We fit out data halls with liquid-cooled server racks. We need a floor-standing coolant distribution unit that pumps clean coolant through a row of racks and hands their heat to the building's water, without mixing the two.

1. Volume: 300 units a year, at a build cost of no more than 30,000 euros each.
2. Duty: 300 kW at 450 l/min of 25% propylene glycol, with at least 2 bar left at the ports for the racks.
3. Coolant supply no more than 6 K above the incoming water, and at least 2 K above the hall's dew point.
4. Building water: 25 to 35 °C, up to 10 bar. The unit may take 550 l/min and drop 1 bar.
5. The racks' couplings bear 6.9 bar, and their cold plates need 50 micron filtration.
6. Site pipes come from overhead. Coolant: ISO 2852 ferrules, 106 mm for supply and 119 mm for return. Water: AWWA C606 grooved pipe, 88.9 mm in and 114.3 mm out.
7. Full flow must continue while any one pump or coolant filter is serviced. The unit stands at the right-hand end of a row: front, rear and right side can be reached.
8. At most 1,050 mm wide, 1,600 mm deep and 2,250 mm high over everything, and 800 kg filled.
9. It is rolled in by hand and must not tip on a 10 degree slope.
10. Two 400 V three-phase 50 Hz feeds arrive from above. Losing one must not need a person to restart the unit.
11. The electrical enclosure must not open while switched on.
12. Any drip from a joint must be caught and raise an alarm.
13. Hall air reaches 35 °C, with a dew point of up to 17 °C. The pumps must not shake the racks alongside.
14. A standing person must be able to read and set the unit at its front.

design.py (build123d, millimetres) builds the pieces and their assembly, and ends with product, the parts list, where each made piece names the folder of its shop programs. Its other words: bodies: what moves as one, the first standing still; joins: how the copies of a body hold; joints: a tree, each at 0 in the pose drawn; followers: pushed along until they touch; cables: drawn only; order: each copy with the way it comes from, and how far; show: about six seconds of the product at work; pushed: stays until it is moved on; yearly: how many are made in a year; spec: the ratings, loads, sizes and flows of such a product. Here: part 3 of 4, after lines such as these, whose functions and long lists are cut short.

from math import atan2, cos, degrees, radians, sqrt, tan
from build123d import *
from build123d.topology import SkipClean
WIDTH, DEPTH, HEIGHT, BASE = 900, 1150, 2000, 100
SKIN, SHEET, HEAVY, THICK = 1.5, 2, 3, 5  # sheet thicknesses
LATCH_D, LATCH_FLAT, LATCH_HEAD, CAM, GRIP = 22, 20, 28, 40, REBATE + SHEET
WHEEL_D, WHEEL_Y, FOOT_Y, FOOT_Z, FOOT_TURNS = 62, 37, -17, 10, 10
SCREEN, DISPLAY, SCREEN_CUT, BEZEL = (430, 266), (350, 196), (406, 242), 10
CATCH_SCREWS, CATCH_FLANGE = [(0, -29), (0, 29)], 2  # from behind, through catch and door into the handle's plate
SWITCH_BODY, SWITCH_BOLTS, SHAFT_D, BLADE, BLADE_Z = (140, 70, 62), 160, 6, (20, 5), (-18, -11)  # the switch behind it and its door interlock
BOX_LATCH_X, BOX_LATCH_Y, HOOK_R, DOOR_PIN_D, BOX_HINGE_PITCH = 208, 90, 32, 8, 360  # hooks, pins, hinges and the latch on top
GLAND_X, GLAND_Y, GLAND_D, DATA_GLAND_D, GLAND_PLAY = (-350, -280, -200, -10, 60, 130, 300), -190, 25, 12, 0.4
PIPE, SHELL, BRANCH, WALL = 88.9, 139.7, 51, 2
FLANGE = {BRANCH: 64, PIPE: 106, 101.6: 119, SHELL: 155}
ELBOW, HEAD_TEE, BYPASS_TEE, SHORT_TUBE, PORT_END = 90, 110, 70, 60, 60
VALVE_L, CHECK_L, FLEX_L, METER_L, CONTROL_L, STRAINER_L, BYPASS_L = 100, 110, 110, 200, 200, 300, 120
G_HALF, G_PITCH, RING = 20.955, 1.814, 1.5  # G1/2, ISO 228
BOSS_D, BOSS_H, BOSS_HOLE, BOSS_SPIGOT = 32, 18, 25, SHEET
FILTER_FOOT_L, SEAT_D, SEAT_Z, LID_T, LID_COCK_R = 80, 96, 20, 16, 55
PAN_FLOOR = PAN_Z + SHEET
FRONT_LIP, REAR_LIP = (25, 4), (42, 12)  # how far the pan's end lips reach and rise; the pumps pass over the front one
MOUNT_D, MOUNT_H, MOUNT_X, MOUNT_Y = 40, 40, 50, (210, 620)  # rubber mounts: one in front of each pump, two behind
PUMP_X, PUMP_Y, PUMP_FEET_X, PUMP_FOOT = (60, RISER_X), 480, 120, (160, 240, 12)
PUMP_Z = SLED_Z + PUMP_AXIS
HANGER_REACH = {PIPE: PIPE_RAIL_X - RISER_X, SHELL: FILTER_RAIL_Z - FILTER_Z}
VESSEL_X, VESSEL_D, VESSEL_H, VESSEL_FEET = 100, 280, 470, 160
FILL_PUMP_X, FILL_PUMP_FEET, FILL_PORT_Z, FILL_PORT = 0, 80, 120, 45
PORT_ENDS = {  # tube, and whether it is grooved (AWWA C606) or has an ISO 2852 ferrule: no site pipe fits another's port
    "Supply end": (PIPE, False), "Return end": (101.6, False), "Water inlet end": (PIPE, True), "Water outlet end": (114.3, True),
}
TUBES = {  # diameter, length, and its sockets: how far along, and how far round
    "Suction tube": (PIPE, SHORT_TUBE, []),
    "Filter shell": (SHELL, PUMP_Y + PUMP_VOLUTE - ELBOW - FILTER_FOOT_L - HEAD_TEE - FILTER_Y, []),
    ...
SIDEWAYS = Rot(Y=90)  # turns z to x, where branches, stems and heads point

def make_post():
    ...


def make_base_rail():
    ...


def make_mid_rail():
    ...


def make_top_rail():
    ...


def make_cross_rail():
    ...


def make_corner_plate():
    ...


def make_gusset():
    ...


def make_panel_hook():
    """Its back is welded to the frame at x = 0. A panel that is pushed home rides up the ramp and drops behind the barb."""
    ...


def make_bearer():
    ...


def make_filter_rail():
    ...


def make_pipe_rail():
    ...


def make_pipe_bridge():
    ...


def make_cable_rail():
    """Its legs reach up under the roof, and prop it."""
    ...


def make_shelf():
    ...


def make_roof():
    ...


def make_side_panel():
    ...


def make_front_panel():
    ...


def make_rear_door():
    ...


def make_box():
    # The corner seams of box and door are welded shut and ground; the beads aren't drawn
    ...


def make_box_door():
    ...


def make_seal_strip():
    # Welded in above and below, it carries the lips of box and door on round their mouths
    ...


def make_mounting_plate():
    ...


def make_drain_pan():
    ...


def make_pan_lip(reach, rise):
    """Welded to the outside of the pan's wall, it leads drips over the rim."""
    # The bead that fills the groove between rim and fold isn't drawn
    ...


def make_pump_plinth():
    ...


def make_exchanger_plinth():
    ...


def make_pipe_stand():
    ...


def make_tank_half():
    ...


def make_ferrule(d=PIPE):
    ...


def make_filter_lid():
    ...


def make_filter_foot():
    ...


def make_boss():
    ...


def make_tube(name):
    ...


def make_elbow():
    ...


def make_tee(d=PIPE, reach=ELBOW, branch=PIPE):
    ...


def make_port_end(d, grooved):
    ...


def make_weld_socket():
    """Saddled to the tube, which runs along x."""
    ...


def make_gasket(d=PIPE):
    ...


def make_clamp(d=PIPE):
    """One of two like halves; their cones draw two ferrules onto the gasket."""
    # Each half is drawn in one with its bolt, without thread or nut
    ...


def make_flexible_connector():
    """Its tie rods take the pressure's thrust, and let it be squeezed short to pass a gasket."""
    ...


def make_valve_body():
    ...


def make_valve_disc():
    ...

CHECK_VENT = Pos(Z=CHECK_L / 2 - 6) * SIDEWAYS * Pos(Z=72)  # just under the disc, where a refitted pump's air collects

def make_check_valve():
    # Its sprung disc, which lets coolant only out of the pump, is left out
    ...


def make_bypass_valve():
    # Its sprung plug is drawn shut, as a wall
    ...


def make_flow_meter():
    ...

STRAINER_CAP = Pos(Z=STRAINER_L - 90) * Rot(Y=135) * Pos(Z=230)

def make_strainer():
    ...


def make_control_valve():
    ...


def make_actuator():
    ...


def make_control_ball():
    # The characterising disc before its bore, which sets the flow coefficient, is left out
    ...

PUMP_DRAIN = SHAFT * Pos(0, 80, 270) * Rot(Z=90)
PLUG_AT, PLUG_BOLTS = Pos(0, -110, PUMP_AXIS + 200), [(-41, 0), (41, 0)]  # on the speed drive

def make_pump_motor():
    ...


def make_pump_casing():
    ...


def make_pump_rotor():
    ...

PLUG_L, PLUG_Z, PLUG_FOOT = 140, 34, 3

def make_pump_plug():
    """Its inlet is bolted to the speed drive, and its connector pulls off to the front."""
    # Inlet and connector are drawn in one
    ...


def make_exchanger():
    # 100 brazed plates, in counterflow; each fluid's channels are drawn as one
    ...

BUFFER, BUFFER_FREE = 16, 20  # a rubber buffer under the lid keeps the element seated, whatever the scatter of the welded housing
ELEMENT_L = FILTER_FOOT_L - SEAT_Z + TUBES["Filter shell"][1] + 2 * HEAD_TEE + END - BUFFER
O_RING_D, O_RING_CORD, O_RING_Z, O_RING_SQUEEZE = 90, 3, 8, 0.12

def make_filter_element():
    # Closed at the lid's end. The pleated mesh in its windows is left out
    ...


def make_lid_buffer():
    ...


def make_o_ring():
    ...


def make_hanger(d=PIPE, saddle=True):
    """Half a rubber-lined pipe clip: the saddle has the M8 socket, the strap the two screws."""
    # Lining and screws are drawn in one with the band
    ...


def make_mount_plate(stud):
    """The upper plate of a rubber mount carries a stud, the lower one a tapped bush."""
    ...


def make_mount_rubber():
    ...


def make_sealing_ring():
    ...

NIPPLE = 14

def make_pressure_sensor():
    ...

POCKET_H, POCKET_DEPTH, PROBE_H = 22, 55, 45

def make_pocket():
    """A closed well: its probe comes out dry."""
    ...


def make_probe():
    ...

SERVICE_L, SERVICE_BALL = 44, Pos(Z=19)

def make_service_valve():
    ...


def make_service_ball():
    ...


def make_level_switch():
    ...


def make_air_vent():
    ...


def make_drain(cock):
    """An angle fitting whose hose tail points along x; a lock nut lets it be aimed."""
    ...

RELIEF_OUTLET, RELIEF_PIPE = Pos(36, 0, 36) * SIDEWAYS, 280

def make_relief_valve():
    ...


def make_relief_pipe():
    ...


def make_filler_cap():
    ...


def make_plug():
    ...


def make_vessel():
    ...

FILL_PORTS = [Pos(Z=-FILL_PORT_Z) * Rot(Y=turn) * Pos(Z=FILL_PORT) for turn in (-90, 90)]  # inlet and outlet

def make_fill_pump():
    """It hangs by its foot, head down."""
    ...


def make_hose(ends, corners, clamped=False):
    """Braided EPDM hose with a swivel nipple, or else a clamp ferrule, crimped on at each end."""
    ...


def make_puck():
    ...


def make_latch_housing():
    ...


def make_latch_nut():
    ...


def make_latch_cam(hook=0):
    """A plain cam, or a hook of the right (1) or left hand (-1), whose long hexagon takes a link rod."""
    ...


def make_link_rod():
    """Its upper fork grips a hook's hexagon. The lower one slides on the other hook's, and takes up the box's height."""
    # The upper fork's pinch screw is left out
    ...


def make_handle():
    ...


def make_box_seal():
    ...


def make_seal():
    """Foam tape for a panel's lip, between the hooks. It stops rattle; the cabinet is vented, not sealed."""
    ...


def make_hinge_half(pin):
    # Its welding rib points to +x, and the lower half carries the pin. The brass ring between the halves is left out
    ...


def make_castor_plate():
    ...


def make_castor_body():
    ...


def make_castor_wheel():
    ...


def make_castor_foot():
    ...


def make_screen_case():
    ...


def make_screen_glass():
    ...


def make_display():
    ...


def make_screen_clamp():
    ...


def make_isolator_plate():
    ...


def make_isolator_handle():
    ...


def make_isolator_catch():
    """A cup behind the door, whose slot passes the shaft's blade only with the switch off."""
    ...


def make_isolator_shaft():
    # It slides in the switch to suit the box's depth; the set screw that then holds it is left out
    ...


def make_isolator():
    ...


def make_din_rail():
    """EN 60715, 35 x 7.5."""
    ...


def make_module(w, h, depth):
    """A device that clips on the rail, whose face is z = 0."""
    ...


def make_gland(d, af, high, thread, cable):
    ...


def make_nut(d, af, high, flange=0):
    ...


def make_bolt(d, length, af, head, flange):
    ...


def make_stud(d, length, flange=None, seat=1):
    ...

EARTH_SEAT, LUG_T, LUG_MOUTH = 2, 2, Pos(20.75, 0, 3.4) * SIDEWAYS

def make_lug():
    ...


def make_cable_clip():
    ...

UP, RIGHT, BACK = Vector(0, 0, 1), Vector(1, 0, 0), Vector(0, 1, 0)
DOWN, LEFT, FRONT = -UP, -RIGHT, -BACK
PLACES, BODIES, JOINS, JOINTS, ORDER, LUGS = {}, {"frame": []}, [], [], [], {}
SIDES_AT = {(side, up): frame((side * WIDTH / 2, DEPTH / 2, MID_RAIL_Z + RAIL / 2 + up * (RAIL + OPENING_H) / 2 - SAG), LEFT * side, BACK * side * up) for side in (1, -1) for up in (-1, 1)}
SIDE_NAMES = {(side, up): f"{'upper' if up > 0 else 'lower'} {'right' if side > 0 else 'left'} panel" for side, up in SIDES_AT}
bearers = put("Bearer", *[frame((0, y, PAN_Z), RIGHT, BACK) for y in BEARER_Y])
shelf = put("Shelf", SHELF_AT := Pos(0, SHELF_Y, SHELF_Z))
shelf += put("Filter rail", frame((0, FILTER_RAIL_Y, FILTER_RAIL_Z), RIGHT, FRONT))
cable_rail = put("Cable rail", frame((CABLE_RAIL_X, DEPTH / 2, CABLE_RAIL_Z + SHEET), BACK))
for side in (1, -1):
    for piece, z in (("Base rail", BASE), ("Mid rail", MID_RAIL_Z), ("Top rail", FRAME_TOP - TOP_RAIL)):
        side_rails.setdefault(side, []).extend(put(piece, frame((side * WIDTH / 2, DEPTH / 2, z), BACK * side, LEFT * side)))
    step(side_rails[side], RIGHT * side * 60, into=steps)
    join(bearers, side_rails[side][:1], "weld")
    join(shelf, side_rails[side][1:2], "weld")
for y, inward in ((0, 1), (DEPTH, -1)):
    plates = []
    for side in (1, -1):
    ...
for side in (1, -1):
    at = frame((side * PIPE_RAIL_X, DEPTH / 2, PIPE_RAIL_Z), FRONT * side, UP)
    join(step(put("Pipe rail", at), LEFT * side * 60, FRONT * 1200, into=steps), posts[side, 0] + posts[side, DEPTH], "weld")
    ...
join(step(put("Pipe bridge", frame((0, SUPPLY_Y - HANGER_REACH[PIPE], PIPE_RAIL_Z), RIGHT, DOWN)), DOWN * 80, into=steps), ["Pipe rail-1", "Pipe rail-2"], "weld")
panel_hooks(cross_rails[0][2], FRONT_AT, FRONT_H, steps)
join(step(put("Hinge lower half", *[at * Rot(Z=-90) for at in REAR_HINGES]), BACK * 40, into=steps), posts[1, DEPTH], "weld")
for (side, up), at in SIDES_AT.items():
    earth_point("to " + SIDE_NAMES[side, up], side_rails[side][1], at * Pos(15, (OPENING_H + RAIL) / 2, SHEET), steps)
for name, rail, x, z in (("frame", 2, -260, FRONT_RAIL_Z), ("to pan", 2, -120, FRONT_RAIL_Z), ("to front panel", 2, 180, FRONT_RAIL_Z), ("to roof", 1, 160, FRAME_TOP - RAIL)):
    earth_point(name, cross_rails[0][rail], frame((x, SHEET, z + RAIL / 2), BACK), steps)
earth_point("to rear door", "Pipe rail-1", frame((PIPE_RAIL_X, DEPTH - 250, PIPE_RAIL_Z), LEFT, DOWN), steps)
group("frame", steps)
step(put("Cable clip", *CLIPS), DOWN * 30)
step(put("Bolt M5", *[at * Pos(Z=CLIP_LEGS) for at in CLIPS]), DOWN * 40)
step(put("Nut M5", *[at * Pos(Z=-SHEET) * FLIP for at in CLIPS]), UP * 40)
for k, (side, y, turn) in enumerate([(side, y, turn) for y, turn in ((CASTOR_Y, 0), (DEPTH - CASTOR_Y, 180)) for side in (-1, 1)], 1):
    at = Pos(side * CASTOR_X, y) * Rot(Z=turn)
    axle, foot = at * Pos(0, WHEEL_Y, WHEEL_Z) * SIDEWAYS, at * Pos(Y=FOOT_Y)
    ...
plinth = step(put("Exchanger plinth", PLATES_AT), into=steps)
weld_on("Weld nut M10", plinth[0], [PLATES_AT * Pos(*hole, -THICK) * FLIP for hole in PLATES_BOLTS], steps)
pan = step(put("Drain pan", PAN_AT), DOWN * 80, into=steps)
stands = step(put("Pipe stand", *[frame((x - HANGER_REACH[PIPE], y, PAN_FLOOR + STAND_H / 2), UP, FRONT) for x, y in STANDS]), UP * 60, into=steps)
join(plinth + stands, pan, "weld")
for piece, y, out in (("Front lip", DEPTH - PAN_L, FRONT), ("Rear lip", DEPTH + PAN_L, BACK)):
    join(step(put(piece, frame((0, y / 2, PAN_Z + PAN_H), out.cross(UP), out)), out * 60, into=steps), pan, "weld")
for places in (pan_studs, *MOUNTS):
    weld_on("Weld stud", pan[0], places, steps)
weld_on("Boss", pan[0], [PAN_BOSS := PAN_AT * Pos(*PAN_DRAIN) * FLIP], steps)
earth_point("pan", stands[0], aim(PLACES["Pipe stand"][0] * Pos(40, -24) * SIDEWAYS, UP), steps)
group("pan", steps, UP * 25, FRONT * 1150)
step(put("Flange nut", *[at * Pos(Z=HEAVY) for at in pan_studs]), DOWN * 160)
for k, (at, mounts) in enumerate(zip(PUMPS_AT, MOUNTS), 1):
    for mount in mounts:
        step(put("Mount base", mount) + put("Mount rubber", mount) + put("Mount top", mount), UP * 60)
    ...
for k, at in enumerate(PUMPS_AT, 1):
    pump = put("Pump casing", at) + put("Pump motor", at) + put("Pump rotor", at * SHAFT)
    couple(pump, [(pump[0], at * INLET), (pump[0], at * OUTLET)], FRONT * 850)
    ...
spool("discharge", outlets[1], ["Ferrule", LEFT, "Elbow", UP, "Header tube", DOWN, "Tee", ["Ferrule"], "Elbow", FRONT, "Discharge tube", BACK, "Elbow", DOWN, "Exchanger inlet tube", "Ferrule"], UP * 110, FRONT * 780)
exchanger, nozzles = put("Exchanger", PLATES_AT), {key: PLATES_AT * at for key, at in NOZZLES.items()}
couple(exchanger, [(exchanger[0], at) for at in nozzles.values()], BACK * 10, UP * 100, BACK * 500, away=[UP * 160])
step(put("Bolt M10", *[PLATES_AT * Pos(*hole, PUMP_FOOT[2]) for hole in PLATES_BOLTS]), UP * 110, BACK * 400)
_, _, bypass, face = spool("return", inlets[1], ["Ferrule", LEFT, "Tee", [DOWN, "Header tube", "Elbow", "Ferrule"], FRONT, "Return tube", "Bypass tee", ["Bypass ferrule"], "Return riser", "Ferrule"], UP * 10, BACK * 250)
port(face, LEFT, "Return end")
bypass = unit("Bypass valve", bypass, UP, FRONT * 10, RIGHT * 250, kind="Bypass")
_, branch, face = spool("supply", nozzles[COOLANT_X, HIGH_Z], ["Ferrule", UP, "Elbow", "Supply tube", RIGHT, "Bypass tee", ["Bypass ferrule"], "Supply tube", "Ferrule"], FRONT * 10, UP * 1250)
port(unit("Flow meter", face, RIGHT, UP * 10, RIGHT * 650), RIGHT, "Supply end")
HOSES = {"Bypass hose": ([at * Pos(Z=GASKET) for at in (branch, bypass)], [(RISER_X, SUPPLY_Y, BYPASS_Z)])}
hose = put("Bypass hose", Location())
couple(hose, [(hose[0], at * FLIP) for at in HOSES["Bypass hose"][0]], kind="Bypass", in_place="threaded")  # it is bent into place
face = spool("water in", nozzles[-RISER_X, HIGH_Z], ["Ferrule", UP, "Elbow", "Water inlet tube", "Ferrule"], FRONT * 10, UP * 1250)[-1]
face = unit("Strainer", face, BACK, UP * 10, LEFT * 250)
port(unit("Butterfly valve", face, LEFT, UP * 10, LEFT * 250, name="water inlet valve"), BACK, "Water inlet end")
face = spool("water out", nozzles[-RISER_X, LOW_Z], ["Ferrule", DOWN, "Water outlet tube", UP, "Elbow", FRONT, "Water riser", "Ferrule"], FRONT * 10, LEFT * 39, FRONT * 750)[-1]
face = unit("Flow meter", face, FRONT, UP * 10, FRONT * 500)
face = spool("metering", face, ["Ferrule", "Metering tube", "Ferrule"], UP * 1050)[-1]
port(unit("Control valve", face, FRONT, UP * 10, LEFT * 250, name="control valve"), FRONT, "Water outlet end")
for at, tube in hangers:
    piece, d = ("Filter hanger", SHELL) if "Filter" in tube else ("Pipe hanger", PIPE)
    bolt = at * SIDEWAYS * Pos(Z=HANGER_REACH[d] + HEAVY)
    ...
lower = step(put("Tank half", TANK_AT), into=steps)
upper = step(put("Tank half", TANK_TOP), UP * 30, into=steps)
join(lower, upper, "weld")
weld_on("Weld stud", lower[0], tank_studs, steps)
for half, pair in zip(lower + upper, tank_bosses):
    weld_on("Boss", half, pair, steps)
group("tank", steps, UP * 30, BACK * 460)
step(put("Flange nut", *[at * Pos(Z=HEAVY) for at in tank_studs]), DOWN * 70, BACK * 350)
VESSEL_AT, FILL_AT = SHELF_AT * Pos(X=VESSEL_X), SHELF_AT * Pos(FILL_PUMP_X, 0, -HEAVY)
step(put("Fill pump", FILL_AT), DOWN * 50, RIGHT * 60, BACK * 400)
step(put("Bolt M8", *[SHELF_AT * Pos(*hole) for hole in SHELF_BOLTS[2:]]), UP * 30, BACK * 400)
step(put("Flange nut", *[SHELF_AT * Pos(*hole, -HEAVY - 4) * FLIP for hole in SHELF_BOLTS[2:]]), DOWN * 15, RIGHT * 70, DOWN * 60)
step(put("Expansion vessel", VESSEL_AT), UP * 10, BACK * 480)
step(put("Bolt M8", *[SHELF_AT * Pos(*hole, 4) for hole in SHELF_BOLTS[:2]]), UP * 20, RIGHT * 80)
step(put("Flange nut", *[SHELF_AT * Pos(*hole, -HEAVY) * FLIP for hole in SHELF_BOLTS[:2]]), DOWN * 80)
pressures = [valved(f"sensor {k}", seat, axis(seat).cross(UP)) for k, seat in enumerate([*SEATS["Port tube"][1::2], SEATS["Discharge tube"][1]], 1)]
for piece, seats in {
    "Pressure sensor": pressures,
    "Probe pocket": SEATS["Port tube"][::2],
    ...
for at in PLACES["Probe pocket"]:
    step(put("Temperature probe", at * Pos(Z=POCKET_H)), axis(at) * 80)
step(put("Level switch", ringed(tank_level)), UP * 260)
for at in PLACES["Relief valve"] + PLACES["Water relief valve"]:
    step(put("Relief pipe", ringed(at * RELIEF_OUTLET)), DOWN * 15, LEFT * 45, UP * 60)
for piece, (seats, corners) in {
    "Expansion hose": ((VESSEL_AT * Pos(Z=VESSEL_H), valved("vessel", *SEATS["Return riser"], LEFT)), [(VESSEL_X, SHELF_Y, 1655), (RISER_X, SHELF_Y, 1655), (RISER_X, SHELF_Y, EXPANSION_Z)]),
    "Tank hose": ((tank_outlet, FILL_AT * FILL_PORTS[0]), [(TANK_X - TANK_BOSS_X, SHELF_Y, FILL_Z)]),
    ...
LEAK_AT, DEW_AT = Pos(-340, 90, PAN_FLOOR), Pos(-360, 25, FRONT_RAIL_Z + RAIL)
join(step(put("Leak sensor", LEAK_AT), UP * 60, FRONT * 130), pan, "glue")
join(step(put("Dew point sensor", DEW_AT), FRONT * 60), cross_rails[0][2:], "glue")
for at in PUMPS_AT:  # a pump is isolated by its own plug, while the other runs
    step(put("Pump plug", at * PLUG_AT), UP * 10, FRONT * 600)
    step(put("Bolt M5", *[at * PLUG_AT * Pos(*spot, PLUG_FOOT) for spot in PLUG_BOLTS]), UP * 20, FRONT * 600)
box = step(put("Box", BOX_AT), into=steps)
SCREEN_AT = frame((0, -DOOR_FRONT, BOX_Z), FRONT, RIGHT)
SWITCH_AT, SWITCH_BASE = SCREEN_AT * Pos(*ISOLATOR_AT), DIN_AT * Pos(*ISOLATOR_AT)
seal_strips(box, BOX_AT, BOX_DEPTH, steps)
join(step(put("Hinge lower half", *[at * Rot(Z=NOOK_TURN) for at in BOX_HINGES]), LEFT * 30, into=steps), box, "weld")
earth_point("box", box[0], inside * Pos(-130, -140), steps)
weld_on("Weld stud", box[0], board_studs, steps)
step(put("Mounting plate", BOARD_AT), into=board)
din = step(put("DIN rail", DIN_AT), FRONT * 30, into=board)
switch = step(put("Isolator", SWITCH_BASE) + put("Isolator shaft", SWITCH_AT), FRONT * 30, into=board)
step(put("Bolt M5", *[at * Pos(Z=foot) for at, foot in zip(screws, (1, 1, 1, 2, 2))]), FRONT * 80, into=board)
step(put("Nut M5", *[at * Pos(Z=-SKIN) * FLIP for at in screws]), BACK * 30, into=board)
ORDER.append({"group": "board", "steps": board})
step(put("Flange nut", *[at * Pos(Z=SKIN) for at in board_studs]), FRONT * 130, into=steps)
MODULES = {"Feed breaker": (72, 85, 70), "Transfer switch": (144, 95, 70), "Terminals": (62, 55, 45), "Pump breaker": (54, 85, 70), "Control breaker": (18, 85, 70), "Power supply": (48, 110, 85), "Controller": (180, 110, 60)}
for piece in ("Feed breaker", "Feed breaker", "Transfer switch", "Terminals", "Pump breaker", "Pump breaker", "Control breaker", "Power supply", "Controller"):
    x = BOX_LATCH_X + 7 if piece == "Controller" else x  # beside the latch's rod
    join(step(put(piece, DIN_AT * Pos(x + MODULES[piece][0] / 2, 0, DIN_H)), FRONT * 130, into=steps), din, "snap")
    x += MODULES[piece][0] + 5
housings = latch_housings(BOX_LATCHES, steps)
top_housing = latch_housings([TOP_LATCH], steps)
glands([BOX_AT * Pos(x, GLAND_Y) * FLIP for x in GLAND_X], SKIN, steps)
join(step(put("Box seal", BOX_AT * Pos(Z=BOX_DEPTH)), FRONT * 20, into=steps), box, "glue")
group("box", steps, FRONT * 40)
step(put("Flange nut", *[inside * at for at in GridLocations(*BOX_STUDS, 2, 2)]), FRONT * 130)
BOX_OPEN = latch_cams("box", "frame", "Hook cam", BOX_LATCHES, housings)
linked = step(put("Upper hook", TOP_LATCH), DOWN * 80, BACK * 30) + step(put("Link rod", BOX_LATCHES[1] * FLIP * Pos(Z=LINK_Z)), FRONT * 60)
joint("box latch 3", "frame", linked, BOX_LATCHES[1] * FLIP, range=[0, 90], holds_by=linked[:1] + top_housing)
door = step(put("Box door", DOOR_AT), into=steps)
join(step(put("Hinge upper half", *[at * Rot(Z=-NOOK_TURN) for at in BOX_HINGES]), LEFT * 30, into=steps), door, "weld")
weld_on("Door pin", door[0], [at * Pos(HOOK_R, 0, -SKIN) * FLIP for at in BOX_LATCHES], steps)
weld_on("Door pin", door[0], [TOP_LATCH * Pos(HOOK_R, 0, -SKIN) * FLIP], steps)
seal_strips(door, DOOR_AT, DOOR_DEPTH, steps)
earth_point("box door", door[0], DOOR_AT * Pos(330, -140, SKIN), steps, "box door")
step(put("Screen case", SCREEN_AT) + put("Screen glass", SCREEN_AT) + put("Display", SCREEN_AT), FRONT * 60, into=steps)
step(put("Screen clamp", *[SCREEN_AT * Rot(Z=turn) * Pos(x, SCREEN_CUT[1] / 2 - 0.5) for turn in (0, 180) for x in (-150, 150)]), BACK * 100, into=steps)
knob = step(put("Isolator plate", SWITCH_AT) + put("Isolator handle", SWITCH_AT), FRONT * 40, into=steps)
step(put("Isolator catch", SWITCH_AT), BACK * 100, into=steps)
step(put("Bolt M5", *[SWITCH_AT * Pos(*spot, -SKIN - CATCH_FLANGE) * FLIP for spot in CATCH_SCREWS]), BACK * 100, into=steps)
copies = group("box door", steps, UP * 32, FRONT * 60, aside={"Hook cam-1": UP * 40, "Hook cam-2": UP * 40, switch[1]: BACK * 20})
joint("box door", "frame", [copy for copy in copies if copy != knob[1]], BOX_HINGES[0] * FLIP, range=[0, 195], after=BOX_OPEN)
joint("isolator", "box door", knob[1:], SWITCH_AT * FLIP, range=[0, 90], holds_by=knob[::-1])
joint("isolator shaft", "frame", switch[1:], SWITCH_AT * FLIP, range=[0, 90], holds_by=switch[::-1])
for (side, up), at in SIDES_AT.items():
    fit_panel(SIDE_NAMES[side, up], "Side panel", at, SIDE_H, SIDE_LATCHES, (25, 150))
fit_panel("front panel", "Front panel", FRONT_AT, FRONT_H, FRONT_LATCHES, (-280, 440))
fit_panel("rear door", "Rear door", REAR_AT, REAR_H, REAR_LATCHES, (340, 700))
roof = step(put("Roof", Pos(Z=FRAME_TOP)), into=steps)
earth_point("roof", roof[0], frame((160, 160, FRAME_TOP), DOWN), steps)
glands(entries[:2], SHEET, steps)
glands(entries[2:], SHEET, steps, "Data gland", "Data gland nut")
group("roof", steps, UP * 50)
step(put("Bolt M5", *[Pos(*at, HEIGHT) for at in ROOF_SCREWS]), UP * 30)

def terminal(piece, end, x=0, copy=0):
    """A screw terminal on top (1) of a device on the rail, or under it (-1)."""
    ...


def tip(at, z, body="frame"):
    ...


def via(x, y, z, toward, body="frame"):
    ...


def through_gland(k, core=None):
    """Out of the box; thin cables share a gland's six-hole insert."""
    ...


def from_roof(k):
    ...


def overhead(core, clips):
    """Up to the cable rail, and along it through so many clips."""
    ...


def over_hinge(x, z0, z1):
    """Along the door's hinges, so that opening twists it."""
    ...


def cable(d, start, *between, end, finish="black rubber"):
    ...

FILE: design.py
def link(d, a, b, rise, **more):
    """A loop between two terminals on the same side of the rail."""
    return cable(d, a, via(*(a[1] + b[1]) / 2 + a[2] * rise, (b[1] - a[1]).normalized()), end=b, **more)


def bond(name, *between):
    """An earth lead from the frame, slack enough to reach its nut with the panel off."""
    return cable(5, LUGS["to " + name], *between, end=LUGS[name], finish=EARTH)


def side_loop(side, up):
    x, along = side * (WIDTH / 2 - 60), side * up
    return [via(x, DEPTH / 2 + along * y, z, way) for y, z, way in ((55, 980, DOWN), (40, 750 + 160 * up, FRONT * along), (25, 910 + 250 * up, UP))]


EARTH, FIELD = "#7fb02a plastic", "grey plastic"
POLES = [[tip(SWITCH_BASE * Pos(x, 0, 35) * Rot(X=turn), SWITCH_BODY[1] / 2) for x in (-40, 40)] for turn in (-90, 90)]  # line and load, for each feed
DRIVES = [Pos(x, PUMP_Y - 130, PUMP_Z + 200) for x in PUMP_X]
SENSORS, METERS = [tip(at, 70) for at in PLACES["Pressure sensor"]], [tip(at * Pos(Z=METER_L / 2) * SIDEWAYS, 160) for at in PLACES["Flow meter"]]

FAR_DEVICES = [  # how many clips its cable passes, where it drops, and its socket
    (1, [via(-240, 140, 1830, DOWN)], SENSORS[3]),
    (1, [via(-170, 230, 1800, DOWN)], tip(PLACES["Actuator"][0] * Pos(Z=145) * Rot(Y=-90), 60)),
    (2, [via(130, 580, 1850, DOWN)], SENSORS[1]),
    (2, [via(150, 560, 1850, DOWN), via(150, 580, 1620, DOWN)], METERS[0]),
    (3, [via(50, 1000, 1850, DOWN)], SENSORS[0]),
    (3, [via(-240, 850, 1850, DOWN)], SENSORS[2]),
    (3, [via(-100, 810, 1800, DOWN)], tip(PLACES["Level switch"][0], 30)),
    (3, [via(-20, 980, 1800, DOWN), via(-10, 980, 1050, DOWN)], tip(FILL_AT * Pos(Z=-FILL_PORT_Z) * Rot(X=-90), FILL_PORT)),
]


def to_drive(k, x):
    """Down between the filters, clear of their lids and of the valves' levers."""
    return [via(x, 70, 1380, DOWN), via(x, 70, 720, DOWN), via((x + PUMP_X[k]) / 2, 220, 640, BACK)]


FIELD_CABLES = [  # the way from the controller, and the socket
    ([*through_gland(2, 3), via(-350, 70, 1400, DOWN)], tip(LEAK_AT, 22)),
    ([*through_gland(2, 2), via(-250, 70, 1500, LEFT)], tip(DEW_AT * Pos(Z=11) * SIDEWAYS, 30)),
    *[([*through_gland(3 + k // 6, k), *overhead(k, clips), *drop], end) for k, (clips, drop, end) in enumerate(FAR_DEVICES)],
    ([*through_gland(4, 2), via(-330, 90, 1380, DOWN), via(-330, 130, 1000, DOWN)], METERS[1]),
    ([*through_gland(4, 3), via(-380, 100, 1380, DOWN), via(-385, 200, 800, DOWN)], SENSORS[4]),
    *[([*through_gland(4, 4 + k), *to_drive(k, 177 + 6 * k)], tip(drive * Pos(X=60 - 120 * k), 0)) for k, drive in enumerate(DRIVES)],
]
LEAK_CORD = [(-200, 125, RIGHT), (340, 125, RIGHT), (388, 190, BACK), (388, 1035, BACK), (340, 1087, LEFT), (70, 1087, LEFT), (30, 1045, FRONT), (30, 770, FRONT), (-30, 710, LEFT), (-340, 710, LEFT), (-388, 660, FRONT), (-388, 140, FRONT)]
CABLES = [
    # Both feeds end on the isolator's shrouded terminals; all else in the box lies behind it. Each feed then has its breaker.
    *[cable(14, *from_roof(k), via(x, -110, 1620, UP), via(x, -110, 1940, UP), end=POLES[0][k]) for k, x in enumerate((-345, -250))],
    *[cable(12, POLES[1][k], end=terminal("Feed breaker", 1, copy=k)) for k in (0, 1)],
    *[link(12, terminal("Feed breaker", -1, copy=k), terminal("Transfer switch", -1, 20 - 65 * k), 70 - 35 * k) for k in (0, 1)],
    link(12, terminal("Transfer switch", 1, 20), terminal("Terminals", 1, -15), 50),
    *[link(8, terminal("Terminals", 1, 15 - 15 * k), terminal("Pump breaker", 1, copy=k), 35 + 30 * k) for k in (0, 1)],
    *[cable(12, terminal("Pump breaker", -1, copy=k), *through_gland(5 + k), *to_drive(k, 166 + 28 * k)[:2], end=tip(at * Pos(Z=PLUG_Z) * Rot(X=90), PLUG_L)) for k, at in enumerate(PLACES["Pump plug"])],
    link(5, terminal("Terminals", -1, 24), terminal("Control breaker", -1), 50),
    link(5, terminal("Control breaker", 1), terminal("Power supply", 1, 12), 30),
    link(3, terminal("Power supply", -1, 12), terminal("Controller", -1, -82), 14, finish="red plastic"),
    link(3, terminal("Power supply", -1), terminal("Controller", -1, -74), 24, finish="blue plastic"),
    cable(7, terminal("Controller", 1, -60), via(0, -60, 1850, LEFT), via(-300, -85, 1830, LEFT), *over_hinge(-415, 1810, 1740), end=tip(SCREEN_AT * Pos(Z=-30) * Rot(Y=-90), SCREEN_CUT[0] / 2, "box door"), finish=FIELD),
    cable(5, *from_roof(2), via(0, -80, 1580, RIGHT), end=terminal("Controller", -1, -64), finish="blue plastic"),  # network
    *[cable(4, terminal("Controller", -1, 9 * k - 50), *way, end=end, finish=FIELD) for k, (way, end) in enumerate(FIELD_CABLES)],
    *[cable(4, tip(at, PROBE_H), end=sensor, finish=FIELD) for at, sensor in zip(PLACES["Temperature probe"], SENSORS)],  # a port's two sensors share a cable
    cable(5, tip(LEAK_AT * Pos(Z=5) * SIDEWAYS, 30), *[via(x, y, PAN_FLOOR + 3, way) for x, y, way in LEAK_CORD], end=tip(LEAK_AT * Pos(Z=5) * Rot(Y=-90), 30), finish="#d9731a plastic"),
    # Earth: from both feeds' earth cores to the terminals; from there to both pumps' cables, box, door and frame; from the frame to the pan and each panel.
    *[cable(5, from_roof(k)[-1], end=terminal("Terminals", -1, 6 * k - 26), finish=EARTH) for k in (0, 1)],
    *[cable(5, terminal("Terminals", -1, 6 * k + 6), via(40, -60, 1610 - 10 * k, RIGHT), end=(*through_gland(5 + k)[0][:2], FRONT), finish=EARTH) for k in (0, 1)],
    cable(5, terminal("Terminals", -1, -8), end=LUGS["box"], finish=EARTH),
    cable(5, terminal("Terminals", 1, -27), via(-250, -95, 1815, LEFT), *over_hinge(-400, 1780, 1650), end=LUGS["box door"], finish=EARTH),
    cable(5, terminal("Terminals", -1, -2), *through_gland(2, 0), via(-180, 70, 1480, DOWN), end=LUGS["frame"], finish=EARTH),
    bond("pan", via(-70, 60, 1380, DOWN), via(-230, 120, 1200, DOWN), via(-242, 170, 420, DOWN)),
    *[bond(SIDE_NAMES[key], *side_loop(*key)) for key in SIDES_AT],
    bond("front panel", via(230, 45, 1400, DOWN), via(255, 45, 1020, RIGHT), via(280, 18, 1110, UP)),
    bond("rear door", via(385, 1000, 1680, BACK), via(375, 1120, 1600, BACK)),
    bond("roof", via(230, 50, 1920, DOWN), via(230, 100, 1800, BACK)),
]


def copies_of(piece, shape):
    return [place * shape for place in PLACES[piece]]


if __name__ == "__main__":
    assembly = Compound(children=[
        *copies_of("Post", make_post()),  # Post
        *copies_of("Base rail", make_base_rail()),  # Base rail
        *copies_of("Mid rail", make_mid_rail()),  # Mid rail
        *copies_of("Top rail", make_top_rail()),  # Top rail
        *copies_of("Cross rail", make_cross_rail()),  # Cross rail
        *copies_of("Corner plate", make_corner_plate()),  # Corner plate
        *copies_of("Bearer", make_bearer()),  # Bearer
        *copies_of("Shelf", make_shelf()),  # Shelf
        *copies_of("Pipe rail", make_pipe_rail()),  # Pipe rail
        *copies_of("Cable rail", make_cable_rail()),  # Cable rail
        *copies_of("Filter rail", make_filter_rail()),  # Filter rail
        *copies_of("Pipe bridge", make_pipe_bridge()),  # Pipe bridge

        *copies_of("Gusset", make_gusset()),  # Gusset
        *copies_of("Panel hook", make_panel_hook()),  # Panel hook
        *copies_of("Roof", make_roof()),  # Roof
        *copies_of("Side panel", make_side_panel()),  # Side panel
        *copies_of("Front panel", make_front_panel()),  # Front panel
        *copies_of("Rear door", make_rear_door()),  # Rear door
        *copies_of("Box", make_box()),  # Box
        *copies_of("Box door", make_box_door()),  # Box door
        *copies_of("Seal strip", make_seal_strip()),  # Seal strip
        *copies_of("Mounting plate", make_mounting_plate()),  # Mounting plate
        *copies_of("Drain pan", make_drain_pan()),  # Drain pan
        *copies_of("Front lip", make_pan_lip(*FRONT_LIP)),  # Front lip
        *copies_of("Rear lip", make_pan_lip(*REAR_LIP)),  # Rear lip
        *copies_of("Pump plinth", make_pump_plinth()),  # Pump plinth
        *copies_of("Exchanger plinth", make_exchanger_plinth()),  # Exchanger plinth
        *copies_of("Pipe stand", make_pipe_stand()),  # Pipe stand
        *copies_of("Tank half", make_tank_half()),  # Tank half
        *copies_of("Ferrule", make_ferrule()),  # Ferrule
        *copies_of("Filter ferrule", make_ferrule(SHELL)),  # Filter ferrule
        *copies_of("Bypass ferrule", make_ferrule(BRANCH)),  # Bypass ferrule
        *copies_of("Supply end", make_port_end(*PORT_ENDS["Supply end"])),  # Supply end
        *copies_of("Return end", make_port_end(*PORT_ENDS["Return end"])),  # Return end
        *copies_of("Water inlet end", make_port_end(*PORT_ENDS["Water inlet end"])),  # Water inlet end
        *copies_of("Water outlet end", make_port_end(*PORT_ENDS["Water outlet end"])),  # Water outlet end

        *copies_of("Weld socket", make_weld_socket()),  # Weld socket
        *copies_of("Filter foot", make_filter_foot()),  # Filter foot
        *copies_of("Filter lid", make_filter_lid()),  # Filter lid
        *copies_of("Boss", make_boss()),  # Boss
        *copies_of("Header tube", make_tube("Header tube")),  # Header tube
        *copies_of("Discharge tube", make_tube("Discharge tube")),  # Discharge tube
        *copies_of("Suction tube", make_tube("Suction tube")),  # Suction tube
        *copies_of("Exchanger inlet tube", make_tube("Exchanger inlet tube")),  # Exchanger inlet tube
        *copies_of("Filter shell", make_tube("Filter shell")),  # Filter shell
        *copies_of("Supply tube", make_tube("Supply tube")),  # Supply tube
        *copies_of("Return tube", make_tube("Return tube")),  # Return tube
        *copies_of("Return riser", make_tube("Return riser")),  # Return riser
        *copies_of("Port tube", make_tube("Port tube")),  # Port tube
        *copies_of("Water inlet tube", make_tube("Water inlet tube")),  # Water inlet tube
        *copies_of("Water riser", make_tube("Water riser")),  # Water riser
        *copies_of("Water outlet tube", make_tube("Water outlet tube")),  # Water outlet tube
        *copies_of("Metering tube", make_tube("Metering tube")),  # Metering tube
        *copies_of("Elbow", make_elbow()),  # Elbow
        *copies_of("Tee", make_tee()),  # Tee
        *copies_of("Filter head", make_tee(SHELL, HEAD_TEE)),  # Filter head
        *copies_of("Bypass tee", make_tee(PIPE, BYPASS_TEE, BRANCH)),  # Bypass tee
        *copies_of("Pipe gasket", make_gasket()),  # Pipe gasket
        *copies_of("Lid gasket", make_gasket(SHELL)),  # Lid gasket
        *copies_of("Bypass gasket", make_gasket(BRANCH)),  # Bypass gasket
        *copies_of("Pipe clamp", make_clamp()),  # Pipe clamp
        *copies_of("Lid clamp", make_clamp(SHELL)),  # Lid clamp
        *copies_of("Bypass clamp", make_clamp(BRANCH)),  # Bypass clamp
        *copies_of("Pipe hanger saddle", make_hanger()),  # Pipe hanger saddle
        *copies_of("Pipe hanger strap", make_hanger(saddle=False)),  # Pipe hanger strap
        *copies_of("Filter hanger saddle", make_hanger(SHELL)),  # Filter hanger saddle
        *copies_of("Filter hanger strap", make_hanger(SHELL, saddle=False)),  # Filter hanger strap
        *copies_of("Butterfly valve", make_valve_body()),  # Butterfly valve
        *copies_of("Valve disc", make_valve_disc()),  # Valve disc
        *copies_of("Check valve", make_check_valve()),  # Check valve
        *copies_of("Flexible connector", make_flexible_connector()),  # Flexible connector
        *copies_of("Flow meter", make_flow_meter()),  # Flow meter
        *copies_of("Strainer", make_strainer()),  # Strainer
        *copies_of("Control valve", make_control_valve()),  # Control valve
        *copies_of("Control ball", make_control_ball()),  # Control ball
        *copies_of("Actuator", make_actuator()),  # Actuator
        *copies_of("Pump casing", make_pump_casing()),  # Pump casing
        *copies_of("Pump motor", make_pump_motor()),  # Pump motor
        *copies_of("Pump rotor", make_pump_rotor()),  # Pump rotor
        *copies_of("Pump plug", make_pump_plug()),  # Pump plug
        *copies_of("Mount base", make_mount_plate(stud=False)),  # Mount base
        *copies_of("Mount rubber", make_mount_rubber()),  # Mount rubber
        *copies_of("Mount top", make_mount_plate(stud=True)),  # Mount top
        *copies_of("Exchanger", make_exchanger()),  # Exchanger
        *copies_of("Filter element", make_filter_element()),  # Filter element
        *copies_of("Lid buffer", make_lid_buffer()),  # Lid buffer
        *copies_of("Filter O-ring", make_o_ring()),  # Filter O-ring
        *copies_of("Expansion vessel", make_vessel()),  # Expansion vessel
        *copies_of("Fill pump", make_fill_pump()),  # Fill pump
        *copies_of("Sealing ring", make_sealing_ring()),  # Sealing ring
        *copies_of("Service valve", make_service_valve()),  # Service valve
        *copies_of("Service ball", make_service_ball()),  # Service ball
        *copies_of("Pressure sensor", make_pressure_sensor()),  # Pressure sensor
        *copies_of("Probe pocket", make_pocket()),  # Probe pocket
        *copies_of("Temperature probe", make_probe()),  # Temperature probe
        *copies_of("Level switch", make_level_switch()),  # Level switch
        *copies_of("Air vent", make_air_vent()),  # Air vent
        *copies_of("Drain cock", make_drain(cock=True)),  # Drain cock
        *copies_of("Drain stub", make_drain(cock=False)),  # Drain stub
        *copies_of("Relief valve", make_relief_valve()),  # Relief valve
        *copies_of("Water relief valve", make_relief_valve()),  # Water relief valve
        *copies_of("Relief pipe", make_relief_pipe()),  # Relief pipe
        *copies_of("Bypass valve", make_bypass_valve()),  # Bypass valve
        *copies_of("Filler cap", make_filler_cap()),  # Filler cap
        *copies_of("Drain plug", make_plug()),  # Drain plug
        *copies_of("Expansion hose", make_hose(*HOSES["Expansion hose"])),  # Expansion hose
        *copies_of("Bypass hose", make_hose(*HOSES["Bypass hose"], clamped=True)),  # Bypass hose
        *copies_of("Tank hose", make_hose(*HOSES["Tank hose"])),  # Tank hose
        *copies_of("Fill hose", make_hose(*HOSES["Fill hose"])),  # Fill hose
        *copies_of("Leak sensor", make_puck()),  # Leak sensor
        *copies_of("Dew point sensor", make_puck()),  # Dew point sensor
        *copies_of("Castor plate", make_castor_plate()),  # Castor plate
        *copies_of("Castor body", make_castor_body()),  # Castor body
        *copies_of("Castor wheel", make_castor_wheel()),  # Castor wheel
        *copies_of("Castor foot", make_castor_foot()),  # Castor foot
        *copies_of("Latch housing", make_latch_housing()),  # Latch housing
        *copies_of("Latch nut", make_latch_nut()),  # Latch nut
        *copies_of("Latch cam", make_latch_cam()),  # Latch cam
        *copies_of("Hook cam", make_latch_cam(hook=1)),  # Hook cam
        *copies_of("Upper hook", make_latch_cam(hook=-1)),  # Upper hook
        *copies_of("Link rod", make_link_rod()),  # Link rod
        *copies_of("Handle", make_handle()),  # Handle
        *copies_of("Hinge lower half", make_hinge_half(pin=True)),  # Hinge lower half
        *copies_of("Hinge upper half", make_hinge_half(pin=False)),  # Hinge upper half
        *copies_of("Panel seal", make_seal()),  # Panel seal
        *copies_of("Box seal", make_box_seal()),  # Box seal
        *copies_of("Screen case", make_screen_case()),  # Screen case
        *copies_of("Screen glass", make_screen_glass()),  # Screen glass
        *copies_of("Display", make_display()),  # Display
        *copies_of("Screen clamp", make_screen_clamp()),  # Screen clamp
        *copies_of("Isolator plate", make_isolator_plate()),  # Isolator plate
        *copies_of("Isolator handle", make_isolator_handle()),  # Isolator handle
        *copies_of("Isolator catch", make_isolator_catch()),  # Isolator catch
        *copies_of("Isolator shaft", make_isolator_shaft()),  # Isolator shaft
        *copies_of("Isolator", make_isolator()),  # Isolator
        *copies_of("DIN rail", make_din_rail()),  # DIN rail
        *copies_of("Feed breaker", make_module(*MODULES["Feed breaker"])),  # Feed breaker
        *copies_of("Transfer switch", make_module(*MODULES["Transfer switch"])),  # Transfer switch
        *copies_of("Terminals", make_module(*MODULES["Terminals"])),  # Terminals
        *copies_of("Pump breaker", make_module(*MODULES["Pump breaker"])),  # Pump breaker
        *copies_of("Control breaker", make_module(*MODULES["Control breaker"])),  # Control breaker
        *copies_of("Power supply", make_module(*MODULES["Power supply"])),  # Power supply
        *copies_of("Controller", make_module(*MODULES["Controller"])),  # Controller
        *copies_of("Cable gland", make_gland(GLAND_D, 30, 30, 10, 14)),  # Cable gland
        *copies_of("Gland nut", make_nut(GLAND_D, 32, 6)),  # Gland nut
        *copies_of("Data gland", make_gland(DATA_GLAND_D, 15, 21, 8, 5)),  # Data gland
        *copies_of("Data gland nut", make_nut(DATA_GLAND_D, 18, 5)),  # Data gland nut
        *copies_of("Cable clip", make_cable_clip()),  # Cable clip
        *copies_of("Earth lug", make_lug()),  # Earth lug
        *copies_of("Earth stud", make_stud(8, 15, 14, EARTH_SEAT)),  # Earth stud
        *copies_of("Weld stud", make_stud(8, 12)),  # Weld stud
        *copies_of("Door pin", make_stud(DOOR_PIN_D, 32)),  # Door pin
        *copies_of("Flange nut", make_nut(8, 13, 8, flange=17.9)),  # Flange nut
        *copies_of("Nut M5", make_nut(5, 8, 5, flange=11.8)),  # Nut M5
        *copies_of("Weld nut M5", make_nut(5, 8, 5, flange=15.5)),  # Weld nut M5
        *copies_of("Weld nut M10", make_nut(10, 16, 13, flange=27)),  # Weld nut M10
        *copies_of("Bolt M5", make_bolt(5, 10, 8, 5.4, 11.8)),  # Bolt M5
        *copies_of("Bolt M8", make_bolt(8, 16, 13, 8.1, 18)),  # Bolt M8
        *copies_of("Bolt M10", make_bolt(10, 30, 15, 9.2, 22.3)),  # Bolt M10
    ])


def made(names, material, finish, **more):
    return {name: {"folder": name.lower().replace(" ", "_"), "material": material, "finish": finish, **more} for name in names}


def bought(name, material, finish, grams, *threads, **more):
    return {"bought": name, "material": material, "finish": finish, "grams": grams, **({"threads": threads} if threads else {}), **more}


def thread(male, d, pitch, z0, z1, at=Location()):
    return {"male": male, "d": d, "pitch": pitch, "from": (at * Pos(Z=z0)).position, "to": (at * Pos(Z=z1)).position}


def nipple(at=Location()):
    return thread(True, G_HALF, G_PITCH, 0, -NIPPLE, at)


def socket(at, depth=16):
    return thread(False, G_HALF, G_PITCH, 0, -depth, at)


PAINT, DARK, STEEL, WET, BRIGHT = "#2c4f63 paint", "#24404f paint", "mild steel S235", "stainless steel 316", "stainless steel"
PUMP = "centrifugal pump 500 l/min 4.5 bar, permanent-magnet motor 400 V 5.5 kW 3600 rpm IP55 with speed drive tapped M5 for its power inlet, outlet pressure sensor and cooling fan 120 CFM"
BUTTERFLY = "butterfly valve DN80, ISO 2852 clamp ends, EPDM seat, notched lever, Cv 400"
CONTROL = "control ball valve DN80, ISO 2852 clamp ends, equal-percentage disc, Cv 63, with geared actuator 24 V 6 W 20 N m"
CASTOR = "levelling castor, wheel 62, plate 84 x 84, 400 kg"
LATCH = "quarter-turn latch M22, grip 27, with friction O-ring, 90 degree stop, and its cam, hook or rod set"
HINGE = "weld-on teardrop hinge 14 x 80, 60 kg a pair"
TOUCH = "touch screen 15.6 inch, LED backlight, 24 V 20 W, with gasket and clamps"
SWITCH = "isolator switch 8-pole 400 V 32 A for two feeds, shrouded terminals, with shaft and padlockable door-interlock handle, 90 degree detent"
MOUNT = "rubber buffer mount 40 x 40 M8, stud 16 mm and tapped hole 13 deep, 130 N/mm"
SERVICE = "mini ball valve G1/2, male to female, T handle, 16 bar"

product = {
    "name": "Floor-standing coolant distribution unit",
    "yearly": 300,
    "pieces": {
        **made(["Post", "Base rail", "Mid rail", "Top rail", "Cross rail", "Corner plate", "Bearer", "Shelf", "Pipe rail", "Cable rail", "Filter rail", "Pipe bridge", "Gusset", "Panel hook"], STEEL, PAINT),
        **made(["Roof", "Side panel", "Front panel", "Rear door", "Box", "Box door", "Seal strip"], "steel DC01", PAINT),
        **made(["Mounting plate"], "galvanised steel DX51D", "zinc steel"),
        **made(["Drain pan", "Front lip", "Rear lip", "Pump plinth", "Exchanger plinth", "Pipe stand", "Tank half"], "stainless steel 304", BRIGHT),
        **made(["Filter foot", "Filter lid", "Boss", *TUBES], WET, BRIGHT),
        "Ferrule": bought("weld ferrule ISO 2852, tube 88.9 x 2, flange 106", WET, BRIGHT, 195),
        "Filter ferrule": bought("weld ferrule ISO 2852, tube 139.7 x 2, flange 155", WET, BRIGHT, 300),
        "Bypass ferrule": bought("weld ferrule ISO 2852, tube 51 x 2, flange 64", WET, BRIGHT, 95),
        **{name: bought(f"weld end for tube 88.9 x 2, to {d} " + ("grooved, AWWA C606" if grooved else f"with ISO 2852 flange {FLANGE[d]}"), WET, BRIGHT, 450) for name, (d, grooved) in PORT_ENDS.items()},
        "Weld socket": bought("saddled weld socket G1/2 for tube 88.9", WET, BRIGHT, 70, socket(Pos(Z=BOSS_H), BOSS_H)),
        "Elbow": bought("weld elbow 88.9 x 2, radius 90", WET, BRIGHT, 610),
        "Tee": bought("weld tee 88.9 x 2", WET, BRIGHT, 930),
        "Filter head": bought("reducing weld tee 139.7 x 88.9 x 2", WET, BRIGHT, 1650),
        "Bypass tee": bought("reducing weld tee 88.9 x 51 x 2", WET, BRIGHT, 650),
        "Bypass gasket": bought("clamp gasket ISO 2852 for 51 tube", "rubber EPDM", "black rubber", 6),
        "Pipe gasket": bought("clamp gasket ISO 2852 for 88.9 tube", "rubber EPDM", "black rubber", 11),
        "Lid gasket": bought("clamp gasket ISO 2852 for 139.7 tube", "rubber EPDM", "black rubber", 16),
        "Pipe clamp": bought("two-bolt clamp ISO 2852, ferrule 106, 40 bar", "stainless steel 304", BRIGHT, 280),
        "Bypass clamp": bought("two-bolt clamp ISO 2852, ferrule 64, 40 bar", "stainless steel 304", BRIGHT, 200),
        "Lid clamp": bought("two-bolt clamp ISO 2852, ferrule 155, 25 bar", "stainless steel 304", BRIGHT, 400),
        **{f"{name} hanger saddle": bought(f"rubber-lined pipe clip {d}, M8 socket", "stainless steel 304", BRIGHT, 200, thread(False, 8, 1.25, 0, -20, SIDEWAYS * Pos(Z=HANGER_REACH[d]))) for name, d in (("Pipe", PIPE), ("Filter", SHELL))},
        **{f"{name} hanger strap": bought(f"rubber-lined pipe clip {d}, M8 socket", "stainless steel 304", BRIGHT, 110) for name, d in (("Pipe", PIPE), ("Filter", SHELL))},
        "Butterfly valve": bought(BUTTERFLY, WET, BRIGHT, 2900),
        "Valve disc": bought(BUTTERFLY, WET, "#b3202c plastic", 700),
        "Check valve": bought("spring disc check valve DN80, ISO 2852 clamp ends, G1/2 vent tapping, Cv 150", WET, BRIGHT, 3200, socket(CHECK_VENT)),
        "Flexible connector": bought("flexible connector DN80 x 110, reinforced EPDM bellows with tie rods and stainless ISO 2852 clamp ends, 16 bar, shortens by 12", "rubber EPDM", "black rubber", 1600),
        "Flow meter": bought("magnetic flow meter DN80, ISO 2852 clamp ends, 24 V 5 W", WET, BRIGHT, 7000),
        "Strainer": bought("Y strainer DN80, 300 micron basket, G1/2 blow-down tapping, ISO 2852 clamp ends, Cv 160", WET, BRIGHT, 9000, socket(STRAINER_CAP)),
        "Control valve": bought(CONTROL, WET, BRIGHT, 9000),
        "Control ball": bought(CONTROL, WET, BRIGHT, 3000),
        "Actuator": bought(CONTROL, "PC V0", "#d9731a plastic", 1800),
        "Pump casing": bought(PUMP, WET, BRIGHT, 9000, socket(PUMP_DRAIN)),
        "Pump motor": bought(PUMP, "aluminium A380", "black paint", 42000, *[thread(False, 5, 0.8, 0, -9, PLUG_AT * Pos(*spot)) for spot in PLUG_BOLTS]),
        "Pump rotor": bought(PUMP, WET, BRIGHT, 3500),
        "Pump plug": bought("appliance inlet and connector IEC 60309, 400 V 16 A 4-pole, IP67, with padlockable cap for the loose connector", "PA6 V0", "#b3202c plastic", 350),
        "Mount base": bought(MOUNT, "stainless steel 304", BRIGHT, 25, thread(False, 8, 1.25, 1.2, 13)),
        "Mount rubber": bought(MOUNT, "rubber CR", "black rubber", 50),
        "Mount top": bought(MOUNT, "stainless steel 304", BRIGHT, 26, thread(True, 8, 1.25, MOUNT_H, MOUNT_H + 16)),
        "Exchanger": bought("brazed plate heat exchanger 350 kW, 100 plates, 16 bar, Cv 55 a side, ISO 2852 clamp ends", WET, "copper", 75000),
        "Filter element": bought(f"pleated mesh filter element 50 micron, {SEAT_D} x {ELEMENT_L}, with guide fins and handle", WET, BRIGHT, 1800),
        "Lid buffer": bought(f"rubber buffer 40 x {BUFFER_FREE}, EPDM 40 Shore A", "rubber EPDM", "black rubber", 28),
        "Filter O-ring": {"bought": f"ORING {O_RING_D}x{O_RING_CORD}", "material": "rubber EPDM"},
        "Expansion vessel": bought("diaphragm expansion vessel 24 l, 10 bar, G1/2", "stainless steel 304", "#b3202c paint", 6000, socket(Pos(Z=VESSEL_H))),
        "Fill pump": bought("diaphragm make-up pump 24 V 30 W with check valve, G1/2", "PPS-GF40", "black plastic", 1400, *map(socket, FILL_PORTS)),
        "Sealing ring": bought("flat sealing ring DIN 7603 21 x 26 x 1.5, copper, for G 1/2", "copper", "copper", 2.5),
        "Service valve": bought(SERVICE, WET, BRIGHT, 130, nipple(), socket(Pos(Z=SERVICE_L))),
        "Service ball": bought(SERVICE, WET, "#b3202c plastic", 20),
        "Pressure sensor": bought("pressure sensor G1/2, 16 bar, 24 V", WET, BRIGHT, 180, nipple()),
        "Probe pocket": bought("closed thermowell G1/2 x 55 for a 6 mm probe, 40 bar", WET, BRIGHT, 110, nipple(), thread(False, 10, 1, POCKET_H, POCKET_H - 12)),
        "Temperature probe": bought("temperature sensor Pt1000, probe 6 mm, M10 x 1, 24 V", WET, BRIGHT, 60, thread(True, 10, 1, 0, -10)),
        "Level switch": bought("float level switch G1/2, stem 245, 24 V", WET, BRIGHT, 170, nipple()),
        "Air vent": bought("automatic air vent G1/2, 10 bar", WET, BRIGHT, 250, nipple()),
        "Drain cock": bought("angle fill and drain cock G1/2 with lock nut and hose tail, 16 bar", WET, BRIGHT, 160, nipple()),
        "Drain stub": bought("angle hose tail G1/2 with lock nut", WET, BRIGHT, 110, nipple()),
        **{name: bought(f"spring relief valve G1/2 with union, opens at {bar} bar", WET, BRIGHT, 400, nipple(), socket(RELIEF_OUTLET)) for name, bar in (("Relief valve", 6), ("Water relief valve", 12))},
        "Relief pipe": bought(f"extension pipe G1/2, {RELIEF_PIPE} long", WET, BRIGHT, 420, nipple()),
        "Bypass valve": bought("differential pressure bypass valve DN50, ISO 2852 clamp ends, opens at 3 bar, Cv 30", WET, BRIGHT, 3000),
        "Bypass hose": bought("bypass hose DN50, wire-reinforced EPDM, crimped stainless ISO 2852 ferrules 64, bends to R150, bursts at 48 bar", "rubber EPDM", "black rubber", 1800, flexible=True),
        "Filler cap": bought("breather filler cap with screen, G1/2", "PP", "black plastic", 25, nipple()),
        "Drain plug": bought("hexagon screw plug G1/2", WET, BRIGHT, 70, nipple()),

        **{
            name: bought(f"{name.lower()} DN12, braided EPDM, crimped stainless swivel ends G1/2, bends to R60, bursts at 60 bar", "rubber EPDM", "black rubber", 300, *map(nipple, ends), flexible=True)
            for name, (ends, _) in HOSES.items() if name != "Bypass hose"
        },
        "Leak sensor": bought("leak detector 24 V with 4 m of sensing cord, self-adhesive", "ABS", "#d9731a plastic", 60),
        "Dew point sensor": bought("temperature and humidity sensor 24 V, self-adhesive", "ABS", "white plastic", 50),
        "Castor plate": bought(CASTOR, STEEL, "zinc steel", 500),
        "Castor body": bought(CASTOR, "aluminium A380", "#55707f paint", 550, thread(False, 12, 1.75, 22, 40, Pos(Y=FOOT_Y))),
        "Castor wheel": bought(CASTOR, "PA6", "black plastic", 80),
        "Castor foot": bought(CASTOR, STEEL, "black rubber", 200, thread(True, 12, 1.75, 22, 58)),
        "Latch housing": bought(LATCH, "zinc", DARK, 35, thread(True, LATCH_D, 1.5, 0, -20)),
        "Latch nut": bought(LATCH, STEEL, "zinc steel", 10, thread(False, LATCH_D, 1.5, -SKIN, -SKIN - 5)),
        "Latch cam": bought(LATCH, STEEL, DARK, 55),
        "Hook cam": bought(LATCH, STEEL, DARK, 95),
        "Upper hook": bought(LATCH, STEEL, DARK, 95),
        "Link rod": bought(LATCH, STEEL, "zinc steel", 330),
        "Handle": bought("snap-in recessed handle 178 x 66", "ABS", "#24404f plastic", 70),
        "Hinge lower half": bought(HINGE, STEEL, "black paint", 57),
        "Hinge upper half": bought(HINGE, STEEL, "black paint", 35),
        "Panel seal": bought("self-adhesive soft EPDM foam tape, 3 thick, 5 kPa", "foam", "black rubber", 7),
        "Box seal": bought("self-adhesive soft EPDM foam tape, 6 thick, 5 kPa", "foam", "black rubber", 40),
        "Screen case": bought(TOUCH, "aluminium A380", "aluminium", 3200),
        "Screen glass": bought(TOUCH, "glass", "#10222e plastic", 200),
        "Display": bought(TOUCH, "glass", "#3f86ad plastic", 600),
        "Screen clamp": bought(TOUCH, STEEL, "zinc steel", 15),
        "Isolator plate": bought(SWITCH, "PC V0", "#d6cf3a plastic", 35, *[thread(False, 5, 0.8, 0, 9, Pos(*spot)) for spot in CATCH_SCREWS]),
        "Isolator handle": bought(SWITCH, "PC V0", "#b3202c plastic", 25),
        "Isolator catch": bought(SWITCH, "PA6-GF30 V0", "black plastic", 25),
        "Isolator shaft": bought(SWITCH, STEEL, "zinc steel", 35),
        "Isolator": bought(SWITCH, "PA6-GF30 V0", "grey plastic", 500),
        "DIN rail": bought("DIN rail EN 60715 35 x 7.5 x 790", STEEL, "zinc steel", 260),
        "Feed breaker": bought("circuit breaker 4-pole 400 V 25 A, DIN rail clip", "PC V0", "light grey plastic", 480),
        "Transfer switch": bought("automatic transfer switch 4-pole 400 V 32 A, DIN rail clip", "PC V0", "light grey plastic", 900),
        "Terminals": bought("terminal block 10-way 6 mm2 with earth, DIN rail clip", "PA6 V0", "grey plastic", 150),
        "Pump breaker": bought("circuit breaker 3-pole 400 V 16 A, DIN rail clip", "PC V0", "light grey plastic", 350),
        "Control breaker": bought("circuit breaker 230 V 2 A, DIN rail clip", "PC V0", "light grey plastic", 120),

        "Power supply": bought("power supply 230 V to 24 V 120 W, DIN rail clip", "PC V0", "grey plastic", 500),
        "Controller": bought("programmable controller 24 V 10 W with Modbus and Ethernet, DIN rail clip", "PC V0", "dark grey plastic", 550),
        "Cable gland": bought("nylon cable gland M25 with locknut, and a six-hole insert for thin cables", "PA6", "black plastic", 20, thread(True, GLAND_D, 1.5, 0, -10)),
        "Gland nut": bought("nylon cable gland M25 with locknut, and a six-hole insert for thin cables", "PA6", "black plastic", 4, thread(False, GLAND_D, 1.5, 0, 6)),
        "Data gland": bought("nylon cable gland M12 with locknut", "PA6", "black plastic", 4, thread(True, DATA_GLAND_D, 1.5, 0, -8)),
        "Data gland nut": bought("nylon cable gland M12 with locknut", "PA6", "black plastic", 1, thread(False, DATA_GLAND_D, 1.5, 0, 5)),
        "Cable clip": bought("rubber-lined cable clip 16, long leg, for M5", STEEL, "zinc steel", 9),
        "Earth lug": bought("bare ring terminal 6 mm2, M8", "copper", "tin", 3.4),
        "Earth stud": bought("earthing weld stud M8 x 15 with flange 14, A2", "stainless steel 304", BRIGHT, 7, thread(True, 8, 1.25, EARTH_SEAT, 15)),
        "Weld stud": bought("weld stud M8 x 12, ISO 13918 PT, A2", "stainless steel 304", BRIGHT, 5, thread(True, 8, 1.25, 1, 12)),
        "Door pin": bought("weld pin 8 x 32, ISO 13918 UT", STEEL, PAINT, 13),
        "Flange nut": bought("serrated flange nut M8, A2, DIN 6923", "stainless steel 304", BRIGHT, 8, thread(False, 8, 1.25, 0, 8)),
        "Nut M5": bought("serrated flange nut M5, A2, DIN 6923", "stainless steel 304", BRIGHT, 2, thread(False, 5, 0.8, 0, 5)),
        "Weld nut M5": bought("flanged weld nut M5, ISO 21670", STEEL, PAINT, 3, thread(False, 5, 0.8, 0, 5)),
        "Weld nut M10": bought("flanged weld nut M10, A2, ISO 21670", "stainless steel 304", BRIGHT, 19, thread(False, 10, 1.5, 0, 13)),
        **{f"Bolt M{d}": bought(f"serrated hex flange bolt M{d} x {length}, A2, DIN 6921", "stainless steel 304", BRIGHT, grams, thread(True, d, pitch, -2 * pitch, -length)) for d, pitch, length, grams in ((5, 0.8, 10, 4), (8, 1.25, 16, 16), (10, 1.5, 30, 33))},
    },
    "bodies": BODIES,
    "joins": JOINS,
    "joints": sorted(JOINTS, key=lambda j: "latch" in j["name"]),
    "followers": [
        {"joint": "isolator shaft", "between": ["Isolator shaft-1", "Isolator handle-1"], "pushed": True},
        {"joint": "box latch 3", "between": ["Link rod-1", "Hook cam-2"], "pushed": True},
    ],
    "cables": CABLES,
    "order": ORDER,
